Soldiers, rescue crews and campers who dig in cramped places need a small shovel that hangs from the belt on the march. They dig pits, chop turf and roots with a hoeing stroke, and pry out stones. The product is a folding entrenching shovel. It goes into an existing belt carrier, which fixes its folded width and thickness.

It is used with gloves or bare hands, in frost, rain and mud. It must be changed from one position to another without tools or loose parts, and must not work loose while digging. The edge must take a hand file in the field. The steelwork must be dull and dark.

The maker is a hand-tool works. It has lathes, mills, presses, drop hammers, cold headers, furnaces, welding, woodworking, plastics moulding and metal finishing. It cuts and bends tube but cannot reduce its diameter. Castings, extrusions, springs, fasteners, seals and webbing come from suppliers.

| Need | Target or limit |
|---|---|
| Volume | 100,000 a year |
| Positions | Folded; square to the handle; in line with it |
| Folded length | 530 mm at most |
| Folded thickness | 50 mm at most (carrier) |
| Blade width | 120 to 155 mm (upper limit: carrier) |
| Length open for digging | 580 mm at least |
| Mass | 1.35 kg at most |
| Prying | 200 N across the end of the handle, blade held, no lasting bend |
| Boot | 700 N on either shoulder of the blade |
| Free movement at the handle's end when set | 5 mm at most |
| Changing position | 15 s at most |
| Duty | One hour's digging without resetting |
| Temperature | −20 to +50 °C |
| Works cost | €16 at most |

## Design

**What prying does to a short shovel**

The hardest load is prying. I put the middle of the end knob 445 mm from the pivot and design for 225 N there, a little over the brief: 225 × 0.445 = 100 N·m at the hinge. The folded limit would allow a handle 53 mm longer, but that raises the moment to 112 N·m, and the blade has no strength to spare. For the boot I take 800 N.

**Holding the hinge without shake**

| Lock | What 100 N·m asks of it | Result |
|---|---|---|
| Cross bolt clamping smooth faces at 15 mm radius | 100 / (2 × 0.15 × 0.015) = 22 kN of clamp | Far beyond a hand |
| Spring plunger in holes at 13 mm radius | 7.7 kN on the plunger; 0.2 mm of play gives 0.2/13 × 445 = 7 mm at the knob | Misses the 5 mm limit |
| Screwed ring pressed on flats around the pivot | 100 / 0.010 = 10 kN at the end of a flat | Chosen: screwing up removes the play |

Each of two lugs has three flats, 13 mm from the pin, for the three positions. Their 3 mm corners reach 17.1 mm, so the ring must retreat 4.1 mm. Two turns of M22 × 2.5 give 5 mm. The helix angle is 2.2° and the friction angle about 8.5°, so a steady load cannot unscrew it.

Reversed strokes might. An O-ring between the nose and the nut's skirt, squeezed about 22 %, should add some 0.5 N·m of drag, and keeps soil out from behind. With 3 N·m from the hand and oiled threads, the clamp is (3 − 0.5) / 0.0041 = 610 N.

**How high the pivot stands**

The handle folds over the blade's hollow face. The pivot stands 22 mm above that face. The nut is 36.5 mm across, and the handle can close 2° past flat before the socket touches the blade; the freed nut then still clears by about 1.8 mm. The 12 mm pin head also has to pass over the outer ends of the brackets, with about 1.8 mm to spare. From the knob's top to the rivet heads below, the folded tool is 22 + 19 + 3 = 44 mm thick.

**A thin blade that does not fold up**

A flat 2 mm blade, 138 mm wide, has a section modulus of 138 × 2² / 6 = 92 mm³, and sees 1,090 MPa. Making it 4 mm thick brings this to 270 MPa but adds about 0.39 kg and breaks the mass limit. Dishing the 2 mm sheet to a 200 mm radius, 12 mm deep, gives about 420 mm³ and 240 MPa. Two tapering ribs stiffen it further. The edge is bevelled at 43° and tempered to about 44 HRC, which a file still cuts.

**Getting the moment into the blade**

Each bracket carries 50 N·m, which twists its strap. Beside the lug the strap is about 6 mm thick: 3 × 50,000 / (26 × 6²) = 160 MPa if it works alone. At 2.5 mm it would see 920 MPa. Strip bent from 6 mm stock would be cheaper, but its thick outer end would block the pin's way in. A forging tapers from 6 to 2.5 mm, but its price is still open.

The straps run out almost to the blade's sides, so a boot presses on 4.5 mm of steel instead of 2. Beside each lug sit two 5 mm rivets of strong wire; further out, two standard 4 mm ones are enough.

**Joining steel to wood**

Ash is warm to a bare hand and light. At the socket's mouth it sees 225 × 274 mm / 2,250 mm³ = 27 MPa, and at the rear rivet's hole, if it works alone, 225 × 293 mm / 1,440 mm³ = 46 MPa, against roughly 100 MPa for sound ash.

The socket must be narrow under the nut and wide on the wood. Boring it from 32 mm bar starts with 0.73 kg of steel for a 0.13 kg part, which the cost aim rules out. Necked tube is beyond our plant. Two like sheet pressings, from one set of dies, are welded together and round a solid nose. At that weld the stress is 225 × 389 mm / 638 mm³ = 137 MPa.

**Materials and processes**

| Piece | Material | Process, and what it asks |
|---|---|---|
| Blade | C45 | Blanked, pressed, hot-restruck and quenched in dies, tempered, ground, blued; one thickness, sloping ribs |
| Brackets | C45 | Drop forged, faces milled, drilled, toughened, blued; 5.5° draft, root fillets |
| Nose | C10C | Cold headed, thread rolled, grooved, milled, drilled; weldable, with a thread relief |
| Socket halves | S355, 2 mm | Pressed, welded, drilled in line; even wall, opening steadily |
| Thrust ring | 23MnB4 | Cold formed, faced and tapped in one chucking, hardened |
| Nut | Phenolic | Compression moulded; draft, walls of about 3 to 6 mm |
| Pivot pin | 16MnCr5 | Cold headed, case-hardened; soft hollow tail |
| Inner blade rivets | 23MnB4 | Cold headed from hard-drawn wire |
| Handle rivets | C10C | Cold headed, set flush |
| Handle | Ash | Turned, varnished, drilled in the socket |

The nose, socket, ring, pin and handle rivets are phosphated and oiled. Bought parts are four DIN 660 rivets, 4 × 10, and one NBR O-ring, 20 × 3.

**Order of assembly**

1. Rivet both brackets to the blade, with a spacer and dummy pin between the lugs.
2. Weld the socket halves together and to the nose, drill and phosphate.
3. Drive the handle home against the nose, drill it through the socket's holes and set two rivets.
4. Glue the nut to the ring, fit the O-ring, oil the thread and screw the pair on from the front. The lugs then keep it captive.
5. Put the nose between the lugs, push the pin through and flare its tail.

**Check against the brief**

| Target | Verdict |
|---|---|
| Volume | Not shown: dies, headers and moulds suit it, but the machine hours for 100,000 a year must be worked out |
| Positions | Met: three flats, at 0, 90 and 180° |
| Folded length | Met: 13 + 445 + 19 = 477 mm |
| Folded thickness | Met: 44 mm |
| Blade width | Met: 138 mm |
| Open length | Met: 655 mm |
| Mass | Met: about 1.2 kg (blade 0.39, brackets 0.21, nose and socket 0.30, handle 0.16, rest 0.13) |
| Prying | To be tested: the blade's estimated peak is only about 7 % below yield; see below |
| Boot | To be tested: at its inner rivet holes the strap sees only 800 × 30.5 / 480 = 51 MPa, but an off-centre boot also wrenches the hinge sideways with 800 × 0.057 = 46 N·m, for which lugs and pin must first be calculated |
| Free movement | To be tested: the clamp takes up the play when new |
| Changing position | To be tested: two turns back, swing, two turns forward |
| One hour's digging | To be tested: it rests on the O-ring's drag |
| Temperature | To be tested: wood and phenolic suit bare hands; the O-ring's drag in frost is unknown |
| Dull steel, field filing | Met: blued or phosphated; about 44 HRC |
| Cost | Not costed. Like socket halves, standard outer rivets and a single-thickness blade serve it; the forgings work against it. Every piece must be priced before release |

**Weak spots still open**

- The blade's inner rivet holes have the least margin. I estimate a local peak near 1,300 MPa at 100 N·m, about at yield. The brief's 200 N at the handle's very end gives 93 N·m and 1,210 MPa, only about 7 % less. If the blade keeps a bend in the test, it must be made of thicker sheet.
- The front inner rivets stand 6.5 mm from the strap's edge, 1.3 diameters where I would like 1.5; their tear-out is yet to be calculated.
- A dry thread cuts the clamp to about 510 N, so it must be kept oiled, and the hour's digging tried dry too.
- The ring's sleeve is only 1.5 mm thick outside the thread, at its flats, and needs a sum for the 10 kN.
- The front of the thread is open to soil beside the nose's cheeks. It needs a wiper or cover, which isn't in the model yet.

design.py (build123d, millimetres) builds the pieces and their assembly, and ends with product, the parts list, where each made piece names the folder of its shop programs.

FILE: design.py
from functools import cache
from math import asin, atan, degrees, radians, tan

from build123d import *


# Blade: x from its back edge, z from the middle of its hollow face
BLADE_L, BLADE_W = 205, 138  # to where the cutting edges meet; across the shoulder
BLADE_T, TIP_R = 2, 3
CORNER_X, CORNER_Y, CORNER_R = 155, 67, 30  # where a side turns toward the point
SHOULDER_R = 1.5
DISH_R = 200
EDGE_ANGLE, EDGE_LAND = 43, 0.3
BEVEL_REACH = 8  # of a bevel's cone, to each side of its edge
RIB_Y, RIB_L, RIB_R, RIB_BLEND = 44, 137, 5, 5
RIB_DEEP, RIB_SHALLOW = 4.5, 2  # at the shoulder, and at the rib's end
RIVET_X, RIVET_Y = (7.5, 19.5), (26.5, 57)
RIVET_D = (5, 4)  # the rivets beside the lug carry most
SET_HEAD_D, SET_HEAD_H = 7, 2.4
MADE_HEAD_D, MADE_HEAD_H = 1.75, 0.6  # times the shank, as DIN 660; on the blade's back
HOLE_PLAY = 0.2  # of every rivet in its hole

# Brackets, measured like the blade
STRAP_W, STRAP_END = 26, 68.5
STRAP_T, STRAP_TAPER = 2.5, 4.5  # at its end, and the degrees by which it thickens toward the lug
STRAP_CORNER_R, STRAP_EDGE_R = 2, 1
DIP_DEEP, DIP_BLEND = 3.5, 3  # where the strap follows the rib
LUG_T, LUG_CORNER_R, LUG_ROOT_R = 7, 3, 4
LUG_FOOT = 21.5  # from this y on, the flats run out into the strap's draft
PIVOT_H = 22  # the pivot's anvil and punch pass over the straps' ends
FORGE_DRAFT = 5.5
PIN_D, PIN_L, PIN_CHAMFER = 10, 30, 0.5  # a shouldered rivet
PIN_SEAT = 4.5  # how far its full diameter reaches into the left lug
PIN_TAIL_D, PIN_BORE = 8, 5.5  # the hollow tail flares without swelling the shank
PIN_FLARE = 1  # by which head and tail stand out from their shanks

# Thrust ring and nut: x from the ring's thrust face
RING_D, RING_L, RING_R = 33.5, 11, 1.5
SLEEVE_D, SLEEVE_AF, SLEEVE_END = 27, 25, 28  # the ring's hexagonal sleeve inside the nut
GLUE_GAP, BORE_DRAFT, END_PLAY = 0.1, 0.6, 0.5  # of the nut on the sleeve
THREAD_D, PITCH = 22, 2.5  # ISO metric coarse thread M22
TURNS = 2  # from locked to free
NUT_L, NUT_FRONT_D, NUT_BACK_D, NUT_CHAMFER = 42, 35, 36.5, 2.5
SKIRT_BORE, SKIRT_R = 25, 1
FLUTES, FLUTE_R, FLUTE_DEEP = 20, 4, 0.6

# Nose, socket and handle: x from the pivot
NOSE_D, NOSE_W, NOSE_TIP, NOSE_TIP_R = 19, 14, -11.5, 4
SIDE_PLAY = 0.6  # of the nose between the lugs
CHEEK_END, CHEEK_R = 17.5, 2  # the nose is flat as far as the lugs' corners sweep
THREAD_X = 20
GROOVE_D = (18.4, 20.2)  # the thread's relief, as deep as DIN 76, and the O-ring's seat
GROOVE_W, GROOVE_R, GROOVE_LAND = 5, 1.5, 1.5
O_RING_BORE, O_RING_CORD = 20, 3  # brakes the nut and keeps soil out of its skirt
WELD_X, WELD_GAP, SPIGOT_L = 56, 0.15, 8  # the socket is welded round the nose's spigot and dressed flush
NECK_D, MOUTH_D, SOCKET_T = 23, 32, 2
FLARE_X, FLARE_R = (74, 126), (150, 350)  # where the cone begins and ends, and its blends
SLIT_X, SLIT_W = 116, 10  # from here the side seams stay open, and widen to the tongues' end
TONGUE_ROOT, TONGUE_END, TONGUE_W, TONGUE_BOW = 149, 171, 12, 1
CROSS_RIVET_X, CROSS_HEAD_D = (111, 152), 9
CROSS_RIVET_D = 6
DRIVE_FIT, LEAD_IN = 0.4, 1  # the wood's oversize in the socket, and its chamfer
HANDLE_D, SWELL_X, GRIP_D, GRIP_X = 29, 190, 25, 405
BALL_D, BALL_X, BALL_BLEND = 38, 445, 15

BEVEL_RISE = BEVEL_REACH * tan(radians(EDGE_ANGLE))
SLOPE = tan(radians(FORGE_DRAFT))
FLAT = STRAP_W / 2  # from the pivot to each of the three locking flats
LUG_GAP = NOSE_W + SIDE_PLAY
LUG_TOP = PIVOT_H + FLAT
PIN_STEP = LUG_GAP / 2 + PIN_SEAT
NECK_X = FLAT + SLEEVE_END + TURNS * PITCH  # this shoulder stops the nut
THREAD_END = NECK_X - GROOVE_W
GROOVE_X = (NECK_X - GROOVE_W / 2, NECK_X + GROOVE_LAND + GROOVE_W / 2)
HANDLE_X = WELD_X + SPIGOT_L  # the wood is driven home against the spigot


def on_dish(x, y, up=0):
    """The place on the blade's hollow face at x, y, with its z along the normal."""
    return Pos(x, 0, DISH_R) * Rot(degrees(asin(y / DISH_R)), 0, 0) * Pos(0, 0, up - DISH_R)


def on_strap(x, y, up=0):
    """The like on the right strap's upper face: the dish, lifted and tilted about the strap's end."""
    end = on_dish(0, STRAP_END, STRAP_T)
    return end * Rot(-STRAP_TAPER, 0, 0) * end.inverse() * on_dish(x, y, STRAP_T + up)


def rivet_places(y, sides=(1, -1)):
    """Where the rivets at this y pass through the blade's hollow face, with their y outward."""
    return [on_dish(x, side * y) * Rot(0, 0, 90 - 90 * side) for side in sides for x in RIVET_X]


@cache
def hollow(grow=0):
    """All that lies above the blade's hollow face; grown by its thickness, above its back."""
    with BuildPart() as form:
        with BuildSketch(Plane.YZ.offset(-50)):
            with Locations((0, DISH_R)):
                Circle(DISH_R + grow)
            Rectangle(BLADE_W + 60, 120, mode=Mode.INTERSECT)
        extrude(amount=BLADE_L + 90)
        for y in (-RIB_Y, RIB_Y):  # each rib rises out of the dish toward the point
            end = on_dish(RIB_L, y, RIB_R - RIB_SHALLOW).position
            way = on_dish(0, y, RIB_R - RIB_DEEP).position - end
            with BuildSketch(Plane(end, x_dir=way, z_dir=way.cross(Vector(0, 0, 1)))):
                SlotCenterPoint(((RIB_L + 30) / 2, 0), (0, 0), 2 * (RIB_R + grow))
                split(bisect_by=Plane.ZX)
            revolve(axis=Axis(end, way))
        dish = form.faces().filter_by(GeomType.CYLINDER).sort_by(SortBy.AREA)[-1]
        fillet(dish.inner_wires().edges(), RIB_BLEND - grow)
    return form.part


def bevel(side):
    """The cone of a cutting edge's bevel, which follows the dish: its middle plane and its radius there."""
    tip = on_dish(BLADE_L, 0, EDGE_LAND - BLADE_T).position
    edge = Vector(CORNER_X, side * CORNER_Y, tip.Z + on_dish(0, CORNER_Y).position.Z) - tip
    bow = (edge.Y ** 2 + edge.Z ** 2) / (8 * DISH_R) / tan(radians(EDGE_ANGLE))
    radius = edge.length ** 2 / (8 * bow)
    plane = Plane(tip + edge / 2, x_dir=edge * side, z_dir=Vector(side, 0, 0).cross(edge))
    return plane.shift_origin(plane.from_local_coords((0, bow - radius))), radius


def blade_plan():
    with BuildSketch() as plan:
        Polygon((0, -BLADE_W / 2), (CORNER_X, -CORNER_Y), (BLADE_L, 0), (CORNER_X, CORNER_Y), (0, BLADE_W / 2), align=None)
        for x, radius in ((0, SHOULDER_R), (CORNER_X, CORNER_R), (BLADE_L, TIP_R)):
            fillet(plan.vertices().filter_by_position(Axis.X, x - 0.1, x + 0.1), radius)
    return plan.sketch


def make_blade():
    with BuildPart() as blade:
        extrude(blade_plan(), amount=LUG_TOP, both=True)
        add(hollow(BLADE_T), mode=Mode.INTERSECT)
        add(hollow(), mode=Mode.SUBTRACT)
        for y, d in zip(RIVET_Y, RIVET_D):
            with Locations(rivet_places(y)):
                Hole((d + HOLE_PLAY) / 2)
        for plane, radius in (bevel(1), bevel(-1)):
            with Locations(plane):
                Cone(radius - BEVEL_REACH, radius + BEVEL_REACH, 2 * BEVEL_RISE, mode=Mode.SUBTRACT)
    return blade.part


@cache
def strap():
    """The right bracket's strap, reaching below the blade's face."""
    deep, start = STRAP_T + 2 * RIB_DEEP, (LUG_GAP + LUG_T) / 2
    with BuildPart() as body:
        with BuildSketch(Plane(on_strap(FLAT, start) * Rot(90, 0, 0))):
            Trapezoid(STRAP_W + 2 * (deep - STRAP_T) * SLOPE, deep, 90 - FORGE_DRAFT, align=(Align.CENTER, Align.MAX))
        revolve(axis=on_strap(0, 0, DISH_R - STRAP_T).x_axis, revolution_arc=degrees(asin(STRAP_END / DISH_R) - asin(start / DISH_R)))
        end = body.faces().sort_by(Axis.Y)[-1]
        fillet(end.edges().sort_by(SortBy.LENGTH)[:2], STRAP_CORNER_R)
        with Locations(on_strap(FLAT, RIB_Y, RIB_R - DIP_DEEP)):
            Cylinder(RIB_R, 2 * STRAP_W, rotation=(0, -90, 0), mode=Mode.SUBTRACT)
        fillet(body.edges(Select.LAST).filter_by(Axis.X), DIP_BLEND)
        fillet(body.edges().sort_by(Axis.Z)[-1], STRAP_EDGE_R)  # runs round the whole rim
    return body.part


def lug_section(stock=0, cheek_stock=0):
    """Across the right lug: a flat cheek inside; draft and a root fillet outside."""
    inside, outside, top = LUG_GAP / 2 - cheek_stock, LUG_GAP / 2 + LUG_T, LUG_TOP + stock
    with BuildSketch() as section:
        Polygon((inside, 0), (LUG_FOOT, 0), (LUG_FOOT - PIVOT_H * SLOPE, PIVOT_H), (inside, PIVOT_H), align=None)
        with Locations(Plane.YZ.to_local_coords(on_strap(0, 0, DISH_R - STRAP_T).position)):
            Circle(DISH_R - STRAP_T, mode=Mode.SUBTRACT)
        Polygon((inside, 0), (outside + LUG_TOP * SLOPE, 0), (outside - stock * SLOPE, top), (inside, top), align=None)
        fillet(section.vertices().sort_by_distance((outside, LUG_T))[0], LUG_ROOT_R)
    return Plane.YZ * section.sketch


def hinge_bracket(pin_d):
    """A bracket on the right side, countersunk for this end of the pivot pin."""
    with BuildPart() as bracket:
        add(strap())
        with BuildSketch():  # the front and back flats are flush with the strap's edges
            with Locations((-FLAT / 2, 0), (2.5 * FLAT, 0)):
                RectangleRounded(FLAT, 2 * (LUG_FOOT + STRAP_CORNER_R), STRAP_CORNER_R)
        extrude(amount=LUG_TOP, both=True, mode=Mode.SUBTRACT)
        extrude(lug_section(), amount=STRAP_W)
        fillet(bracket.edges().filter_by(Axis.Y).group_by(Axis.Z)[-1], LUG_CORNER_R)
        add(hollow(), mode=Mode.INTERSECT)
        for y, d in zip(RIVET_Y, RIVET_D):
            with Locations(rivet_places(y, [1])):
                Hole((d + HOLE_PLAY) / 2)
        with Locations(Pos(FLAT, 0, PIVOT_H) * Rot(90, 0, 0)):
            add(countersunk(pin_d + HOLE_PLAY, pin_d + 2 * PIN_FLARE, PIN_L), mode=Mode.SUBTRACT)
            Hole((PIN_D + HOLE_PLAY) / 2, depth=PIN_STEP)
    return bracket.part


def make_right_bracket():
    return hinge_bracket(PIN_D)


def make_left_bracket():
    return mirror(hinge_bracket(PIN_TAIL_D), Plane.XZ)


def dome(d, height):
    with BuildPart() as head:
        with BuildSketch(Plane.XZ):
            with BuildLine():
                Polyline((0, height), (0, 0), (d / 2, 0))
                TangentArc((0, height), (d / 2, 0), tangent=(1, 0))
            make_face()
        revolve(axis=Axis.Z)
    return head.part


def round_rivet(y, d):
    """Put in from the blade's back; the head that is set on the strap follows its taper."""
    seat = Plane(on_dish(0, y).inverse() * on_strap(0, y)).intersect(Axis.Z)
    with BuildPart() as rivet:
        with Locations(Plane.YX.offset(BLADE_T)):
            add(dome(MADE_HEAD_D * d, MADE_HEAD_H * d))
        with BuildSketch(Plane.XY.offset(-BLADE_T)):
            Circle(d / 2)
        extrude(amount=BLADE_T + seat.Z + SET_HEAD_H / 4)
        with Locations(Pos(seat) * Rot(-STRAP_TAPER, 0, 0)):
            add(dome(SET_HEAD_D, SET_HEAD_H))
    return rivet.part


def make_blade_rivet():
    return round_rivet(RIVET_Y[0], RIVET_D[0])


def make_outer_rivet():
    return round_rivet(RIVET_Y[1], RIVET_D[1])


def countersunk(d, head_d, grip):
    """A shank along z with a 90 degree cone that runs out past each end: a flush rivet, or its hole."""
    with BuildPart() as rivet:
        with BuildSketch(Plane.XZ):
            Polygon((0, 0), (d / 2, 0), (d / 2, (grip - head_d + d) / 2), (head_d / 2 + 2, grip / 2 + 2), (0, grip / 2 + 2), align=None)
        revolve(axis=Axis.Z)
        mirror(about=Plane.XY)
    return rivet.part


def pin_body():
    """The pivot pin's outline without its tail: shoulder, head and the floor of the bore."""
    r, end = PIN_D / 2, PIN_L / 2
    return [(PIN_TAIL_D / 2, -PIN_STEP), (r - PIN_CHAMFER, -PIN_STEP), (r, PIN_CHAMFER - PIN_STEP), (r, end - PIN_FLARE),
            (r + PIN_FLARE, end), (0, end), (0, PIN_BORE / 4 - PIN_STEP), (PIN_BORE / 2, -PIN_STEP)]


def make_pivot_pin():
    tail, bore, end = PIN_TAIL_D / 2, PIN_BORE / 2, -PIN_L / 2
    with BuildPart() as pin:
        with BuildSketch(Plane.XZ):  # the shoulder keeps riveting from pinching the nose
            Polygon(*pin_body(), (bore, end + PIN_FLARE), (bore + PIN_FLARE, end), (tail + PIN_FLARE, end), (tail, end + PIN_FLARE), align=None)
        revolve(axis=Axis.Z)
    return pin.part


def nose_profile(thread_d=THREAD_D):
    """Half the nose before it is grooved: tip, thread, collar and spigot."""
    step, spigot = (thread_d - NOSE_D) / 2, NECK_D / 2 - SOCKET_T
    with BuildSketch() as half:
        Polygon((NOSE_TIP, 0), (HANDLE_X, 0), (HANDLE_X, spigot), (WELD_X, spigot), (WELD_X, NECK_D / 2), (NECK_X, NECK_D / 2),
                (NECK_X, thread_d / 2), (THREAD_X + step, thread_d / 2), (THREAD_X, NOSE_D / 2), (NOSE_TIP, NOSE_D / 2), align=None)
        fillet(half.vertices().group_by(Axis.X)[0].sort_by(Axis.Y)[-1], NOSE_TIP_R)
    return half.sketch


def make_nose():
    with BuildPart() as nose:
        with BuildSketch():
            add(nose_profile())
            with Locations([(x, d / 2) for x, d in zip(GROOVE_X, GROOVE_D)]):
                RectangleRounded(GROOVE_W, NECK_D, GROOVE_R, align=(Align.CENTER, Align.MIN), mode=Mode.SUBTRACT)
        revolve(axis=Axis.X)
        with BuildSketch():
            with Locations((0, NOSE_W / 2)):  # cheeks
                RectangleRounded(2 * (CHEEK_END + CHEEK_R), NOSE_D, CHEEK_R, align=(Align.CENTER, Align.MIN))
            mirror(about=Plane.XZ)
        extrude(amount=NOSE_D, both=True, mode=Mode.SUBTRACT)
        with Locations(Plane.XZ):
            Hole((PIN_D + HOLE_PLAY) / 2)
    return nose.part


def make_o_ring():
    with BuildPart() as ring:
        Torus((O_RING_BORE + O_RING_CORD) / 2, O_RING_CORD / 2)
    return ring.part


def flare(wall=0, start=WELD_X, end=TONGUE_END):
    """Half the outside of the socket; less its wall, half the bore."""
    neck, mouth = NECK_D / 2 - wall, MOUTH_D / 2 - wall
    with BuildSketch() as half:
        Polygon((start, 0), (end, 0), (end, mouth), (FLARE_X[1], mouth), (FLARE_X[0], neck), (start, neck), align=None)
        for x, radius in zip(FLARE_X, FLARE_R):
            fillet(half.vertices().filter_by_position(Axis.X, x - 0.1, x + 0.1), radius)
    return half.sketch


def socket_d(x):
    """Outside diameter on the cone or beyond it."""
    return min(MOUTH_D, NECK_D + (MOUTH_D - NECK_D) * (x - FLARE_X[0]) / (FLARE_X[1] - FLARE_X[0]))


def make_socket_half():
    with BuildPart() as shell:
        with BuildSketch():
            add(flare(0, WELD_X + WELD_GAP))
            add(flare(SOCKET_T), mode=Mode.SUBTRACT)
        revolve(axis=Axis.X, revolution_arc=180)
        with BuildSketch():
            with BuildLine():  # the tongue
                flank = SagittaArc((TONGUE_ROOT, MOUTH_D / 2 + 1), (TONGUE_END, TONGUE_W / 2), TONGUE_BOW)
                Polyline(flank @ 1, (TONGUE_END, MOUTH_D), flank @ 0)
            make_face()
            mirror(about=Plane.XZ)
        extrude(amount=MOUTH_D, both=True, mode=Mode.SUBTRACT)
        with BuildSketch(Plane.XZ):  # the slit lets the rear rivet draw the tongues onto the wood
            Polygon((WELD_X, 0), (TONGUE_END, 0), (TONGUE_END, SLIT_W / 2), (SLIT_X, WELD_GAP / 2), (WELD_X, WELD_GAP / 2), align=None)
        extrude(amount=MOUTH_D, both=True, mode=Mode.SUBTRACT)
        for x in CROSS_RIVET_X:
            add(Pos(x, 0) * countersunk(CROSS_RIVET_D + HOLE_PLAY, CROSS_HEAD_D, socket_d(x)), mode=Mode.SUBTRACT)
    return shell.part


def handle_rivet(x):
    """Flush with the socket at both ends."""
    with BuildPart() as rivet:
        add(countersunk(CROSS_RIVET_D, CROSS_HEAD_D, socket_d(x)))
        revolve(Pos(-x, 0) * flare(), Axis.X, mode=Mode.INTERSECT)
    return rivet.part


def make_front_handle_rivet():
    return handle_rivet(CROSS_RIVET_X[0])


def make_rear_handle_rivet():
    return handle_rivet(CROSS_RIVET_X[1])


def handle_profile():
    """Half the handle, with its thin end at the origin."""
    wall = SOCKET_T - DRIVE_FIT / 2
    with BuildSketch() as half:
        add(flare(wall, HANDLE_X))
        chamfer(half.vertices().group_by(Axis.X)[0].sort_by(Axis.Y)[-1], LEAD_IN)
        Polygon((TONGUE_END, 0), (BALL_X, 0), (BALL_X, GRIP_D / 2), (GRIP_X, GRIP_D / 2),
                (SWELL_X, HANDLE_D / 2), (TONGUE_END, MOUTH_D / 2 - wall), align=None)
        with Locations((BALL_X, 0)):
            Circle(BALL_D / 2)
        split(bisect_by=Plane.ZX)
        fillet(half.vertices().sort_by(Axis.X)[-2], BALL_BLEND)
    return Pos(-HANDLE_X, 0) * half.sketch


def make_handle():
    with BuildPart() as handle:
        revolve(handle_profile(), Axis.X)
        with Locations([(x - HANDLE_X, 0) for x in CROSS_RIVET_X]):
            Hole((CROSS_RIVET_D + HOLE_PLAY) / 2)  # drilled through the fitted socket
    return handle.part


def sleeve_section(grow=0):
    """A hexagon with its corners taken off."""
    with BuildSketch() as section:
        RegularPolygon(SLEEVE_AF / 2 + grow, 6, major_radius=False)
        Circle(SLEEVE_D / 2 + grow, mode=Mode.INTERSECT)
    return section.sketch


def make_thrust_ring():
    with BuildPart() as ring:  # solid steel from the thrust face to the thread
        with BuildSketch(Plane.YZ):
            Circle(RING_D / 2)
        extrude(amount=RING_L)
        fillet(ring.edges().sort_by(Axis.X)[0], RING_R)
        with BuildSketch(Plane.YZ):
            add(sleeve_section())
        extrude(amount=SLEEVE_END)
        with Locations(Plane.YZ):
            Hole(THREAD_D / 2)  # drawn without the thread's chamfers
    return ring.part


def make_nut():
    front, back = Vector(RING_L, NUT_FRONT_D / 2), Vector(NUT_L, NUT_BACK_D / 2)
    with BuildPart() as nut:
        with BuildSketch() as half:
            Polygon((front.X, 0), (back.X, 0), back, front, align=None)
            chamfer(half.vertices().sort_by(Axis.Y)[-1], NUT_CHAMFER)
        revolve(axis=Axis.X)
        flute = Plane((front + back) / 2 + (0, FLUTE_R - FLUTE_DEEP), x_dir=(0, 0, 1), z_dir=back - front).location
        with Locations([Rot((k + 0.5) * 360 / FLUTES, 0, 0) * flute for k in range(FLUTES)]):
            Cylinder(FLUTE_R, NUT_L, mode=Mode.SUBTRACT)
        with BuildSketch(Plane.YZ.offset(SLEEVE_END + END_PLAY)):
            add(sleeve_section(GLUE_GAP))
        extrude(amount=-SLEEVE_END, taper=-BORE_DRAFT, mode=Mode.SUBTRACT)
        with BuildSketch(Plane.YZ.offset(NUT_L)):  # the skirt covers the thread and runs on the O-ring
            Circle(SKIRT_BORE / 2)
        extrude(amount=-NUT_L, taper=BORE_DRAFT, mode=Mode.SUBTRACT)
        fillet(nut.faces().sort_by(Axis.X)[-1].inner_wires().edges(), SKIRT_R)
    return nut.part


if __name__ == "__main__":
    rivet, outer_rivet, socket_half = make_blade_rivet(), make_outer_rivet(), make_socket_half()
    inner_places, outer_places = (rivet_places(y) for y in RIVET_Y)
    base = Pos(0, 0, -(inner_places[0] * rivet).bounding_box().min.Z)
    pivot = base * Pos(FLAT, 0, PIVOT_H)
    thrust_face = pivot * Pos(FLAT, 0, 0)
    assembly = Compound(children=[
        base * make_blade(),  # Blade-1
        base * make_right_bracket(),  # Right bracket-1
        base * make_left_bracket(),  # Left bracket-1
        *[base * place * rivet for place in inner_places],  # Blade rivet
        *[base * place * outer_rivet for place in outer_places],  # Outer rivet
        pivot * Rot(-90, 0, 0) * make_pivot_pin(),  # Pivot pin-1
        pivot * make_nose(),  # Nose-1
        *[pivot * Rot(turn, 0, 0) * socket_half for turn in (0, 180)],  # Socket half
        pivot * Pos(HANDLE_X, 0, 0) * make_handle(),  # Handle-1
        pivot * Pos(CROSS_RIVET_X[0], 0, 0) * make_front_handle_rivet(),  # Front handle rivet-1
        pivot * Pos(CROSS_RIVET_X[1], 0, 0) * make_rear_handle_rivet(),  # Rear handle rivet-1
        pivot * Pos(GROOVE_X[1], 0, 0) * Rot(0, 90, 0) * make_o_ring(),  # O-ring-1
        thrust_face * make_thrust_ring(),  # Thrust ring-1
        thrust_face * make_nut(),  # Nut-1
    ])

    FREE = 360 * TURNS
    SHUT = -degrees(atan((PIVOT_H - MOUTH_D / 2) / TONGUE_END))  # the lower tongue lies on the blade
    OVER = 197.6  # the freed ring meets the foot of the lugs
    BLUED, GREY = "#565553 blackened steel", "#776e66 phosphated steel"
    product = {
        "name": "Folding entrenching spade",
        "yearly": 100000,

        "pieces": {
            "Blade": {"folder": "blade", "material": "steel C45", "finish": BLUED},
            "Right bracket": {"folder": "right_bracket", "material": "steel C45", "finish": BLUED},
            "Left bracket": {"folder": "left_bracket", "material": "steel C45", "finish": BLUED},
            "Blade rivet": {"folder": "blade_rivet", "material": "bolt steel 23MnB4", "finish": BLUED, "set": True},
            "Outer rivet": {"bought": "DIN 660 round head rivet 4 x 10", "material": "cold-heading steel C10C", "finish": BLUED, "set": True},
            "Pivot pin": {"folder": "pivot_pin", "material": "case-hardening steel 16MnCr5", "finish": GREY, "set": True},
            "Nose": {"folder": "nose", "material": "cold-heading steel C10C", "finish": GREY,
                     "threads": [{"male": True, "d": THREAD_D, "pitch": PITCH, "from": [THREAD_X, 0, 0], "to": [THREAD_END, 0, 0]}]},
            "Socket half": {"folder": "socket_half", "material": "structural steel S355", "finish": GREY},
            "Handle": {"folder": "handle", "material": "ash", "finish": "#bc8044 varnished ash"},
            "Front handle rivet": {"folder": "front_handle_rivet", "material": "cold-heading steel C10C", "finish": GREY, "set": True},
            "Rear handle rivet": {"folder": "rear_handle_rivet", "material": "cold-heading steel C10C", "finish": GREY, "set": True},
            "O-ring": {"bought": f"ORING {O_RING_BORE}x{O_RING_CORD}", "material": "rubber NBR"},
            "Thrust ring": {"folder": "thrust_ring", "material": "bolt steel 23MnB4", "finish": GREY,
                            "threads": [{"male": False, "d": THREAD_D, "pitch": PITCH, "from": [0, 0, 0], "to": [SLEEVE_END, 0, 0]}]},
            "Nut": {"folder": "nut", "material": "bakelite", "finish": "#5e3634 plastic"},
        },
        "bodies": {
            "blade": ["Blade-1"],
            "handle": ["Nose-1", "Socket half-1", "Socket half-2", "Handle-1", "Front handle rivet-1", "Rear handle rivet-1", "O-ring-1"],
            "nut": ["Thrust ring-1", "Nut-1"],
        },
        "joins": [
            *[[f"{kind} rivet-{k}", piece, "stake"] for kind in ("Blade", "Outer") for k in range(1, 5)
              for piece in ("Blade-1", "Right bracket-1" if k <= 2 else "Left bracket-1")],  # only the tail is set; the made head clamps the blade
            ["Pivot pin-1", "Left bracket-1", "stake"],  # its made head lies in the right lug
            ["Socket half-1", "Socket half-2", "weld"],  # arc butt welds along both sides as far as the slits, dressed flush
            *[[f"Socket half-{k}", "Nose-1", "weld"] for k in (1, 2)],  # and all round, backed by the spigot
            *[["Handle-1", f"Socket half-{k}", "press"] for k in (1, 2)],  # driven into the taper
            *[[f"{kind} handle rivet-1", f"Socket half-{k}", "stake"] for kind in ("Front", "Rear") for k in (1, 2)],
            ["Nut-1", "Thrust ring-1", "glue"],  # epoxy keeps it on; the hexagon carries the hand's torque
        ],
        "joints": [
            {"name": "fold", "type": "hinge", "on": "blade", "moves": "handle", "at": pivot.position, "axis": [0, -1, 0], "range": [SHUT, OVER],
             "after": {"lock": FREE}, "lifted": True,
             "holds_by": ["Thrust ring-1", "Right bracket-1"]},  # on both lugs, and only at 0, 90 and 180 degrees
            {"name": "lock", "type": "screw", "on": "handle", "moves": "nut", "at": pivot.position, "axis": [1, 0, 0], "pitch": PITCH,
             "range": [0, FREE],  # tightening goes about 30 degrees past 0, to take up the pin's play
             "holds_by": ["O-ring-1", "Nut-1"]},  # squeezed 22 %, it drags with about 0.5 Nm
        ],
        "stops": [
            {"joint": "fold", "at": SHUT, "between": ["Socket half-2", "Blade-1"]},
            {"joint": "fold", "at": OVER, "between": ["Thrust ring-1", "Right bracket-1"]},
            {"joint": "lock", "at": 0, "between": ["Thrust ring-1", "Right bracket-1"]},  # and the left one
            {"joint": "lock", "at": FREE, "between": ["Thrust ring-1", "Nose-1"]},
        ],
        "order": [
            {"put": ["Blade-1"]},
            {"put": ["Right bracket-1", "Left bracket-1"], "from": [0, 0, 1], "travel": 30},  # on a spacer and a dummy pin until riveted
            *[{"put": [f"{kind} rivet-{k}"], "from": -Plane(place).z_dir, "travel": 25}
              for kind, places in (("Blade", inner_places), ("Outer", outer_places)) for k, place in enumerate(places, 1)],
            {"group": "lock nut", "steps": [
                {"put": ["Thrust ring-1"]},
                {"put": ["Nut-1"], "from": [1, 0, 0], "travel": 25}]},
            {"group": "socket", "steps": [
                {"put": ["Socket half-2"]},
                {"put": ["Nose-1"], "from": [0, 0, 1], "travel": 25},
                {"put": ["Socket half-1"], "from": [0, 0, 1], "travel": 25}]},
            {"group": "shaft", "steps": [
                {"put": ["@socket"]},
                {"put": ["Handle-1"], "from": [1, 0, 0], "travel": 120},  # driven home undrilled, then drilled through the socket's holes
                {"put": ["Front handle rivet-1", "Rear handle rivet-1"], "from": [0, 0, 1], "travel": 45},
                {"put": ["O-ring-1"], "from": [-1, 0, 0], "travel": 70},
                {"put": ["@lock nut"], "from": [-1, 0, 0], "travel": 75}]},  # slid over the nose, then screwed on
            {"put": ["@shaft"], "from": [0, 0, 1], "travel": 45},
            {"put": ["Pivot pin-1"], "from": [0, 1, 0], "travel": STRAP_END + PIN_L},
        ],
        "show": [
            {"move": {"lock": FREE}, "seconds": 0.9}, {"move": {"fold": 90}, "seconds": 1.2}, {"move": {"lock": 0}, "seconds": 0.9},  # hoe
            {"move": {"lock": FREE}, "seconds": 0.9}, {"move": {"fold": 180}, "seconds": 1.2}, {"move": {"lock": 0}, "seconds": 0.9},  # spade
        ],
        "spec": {
            "size": [FLAT + BALL_X + BALL_D / 2, BLADE_W, None], "grams": 1100,
            "loads": [{"joint": "fold", "newton_metres": 100}, {"joint": "lock", "newton_metres": 4},
                      {"on": "Handle-1", "newtons": 225, "way": [0, 0, 1], "at": pivot.position + (BALL_X, 0, 0)},  # prying
                      {"on": "Right bracket-1", "newtons": 800, "way": [1, 0, 0],
                       "at": (base * on_dish(0, RIVET_Y[1], STRAP_T / 2)).position}],  # a boot on the shoulder
        },
    }
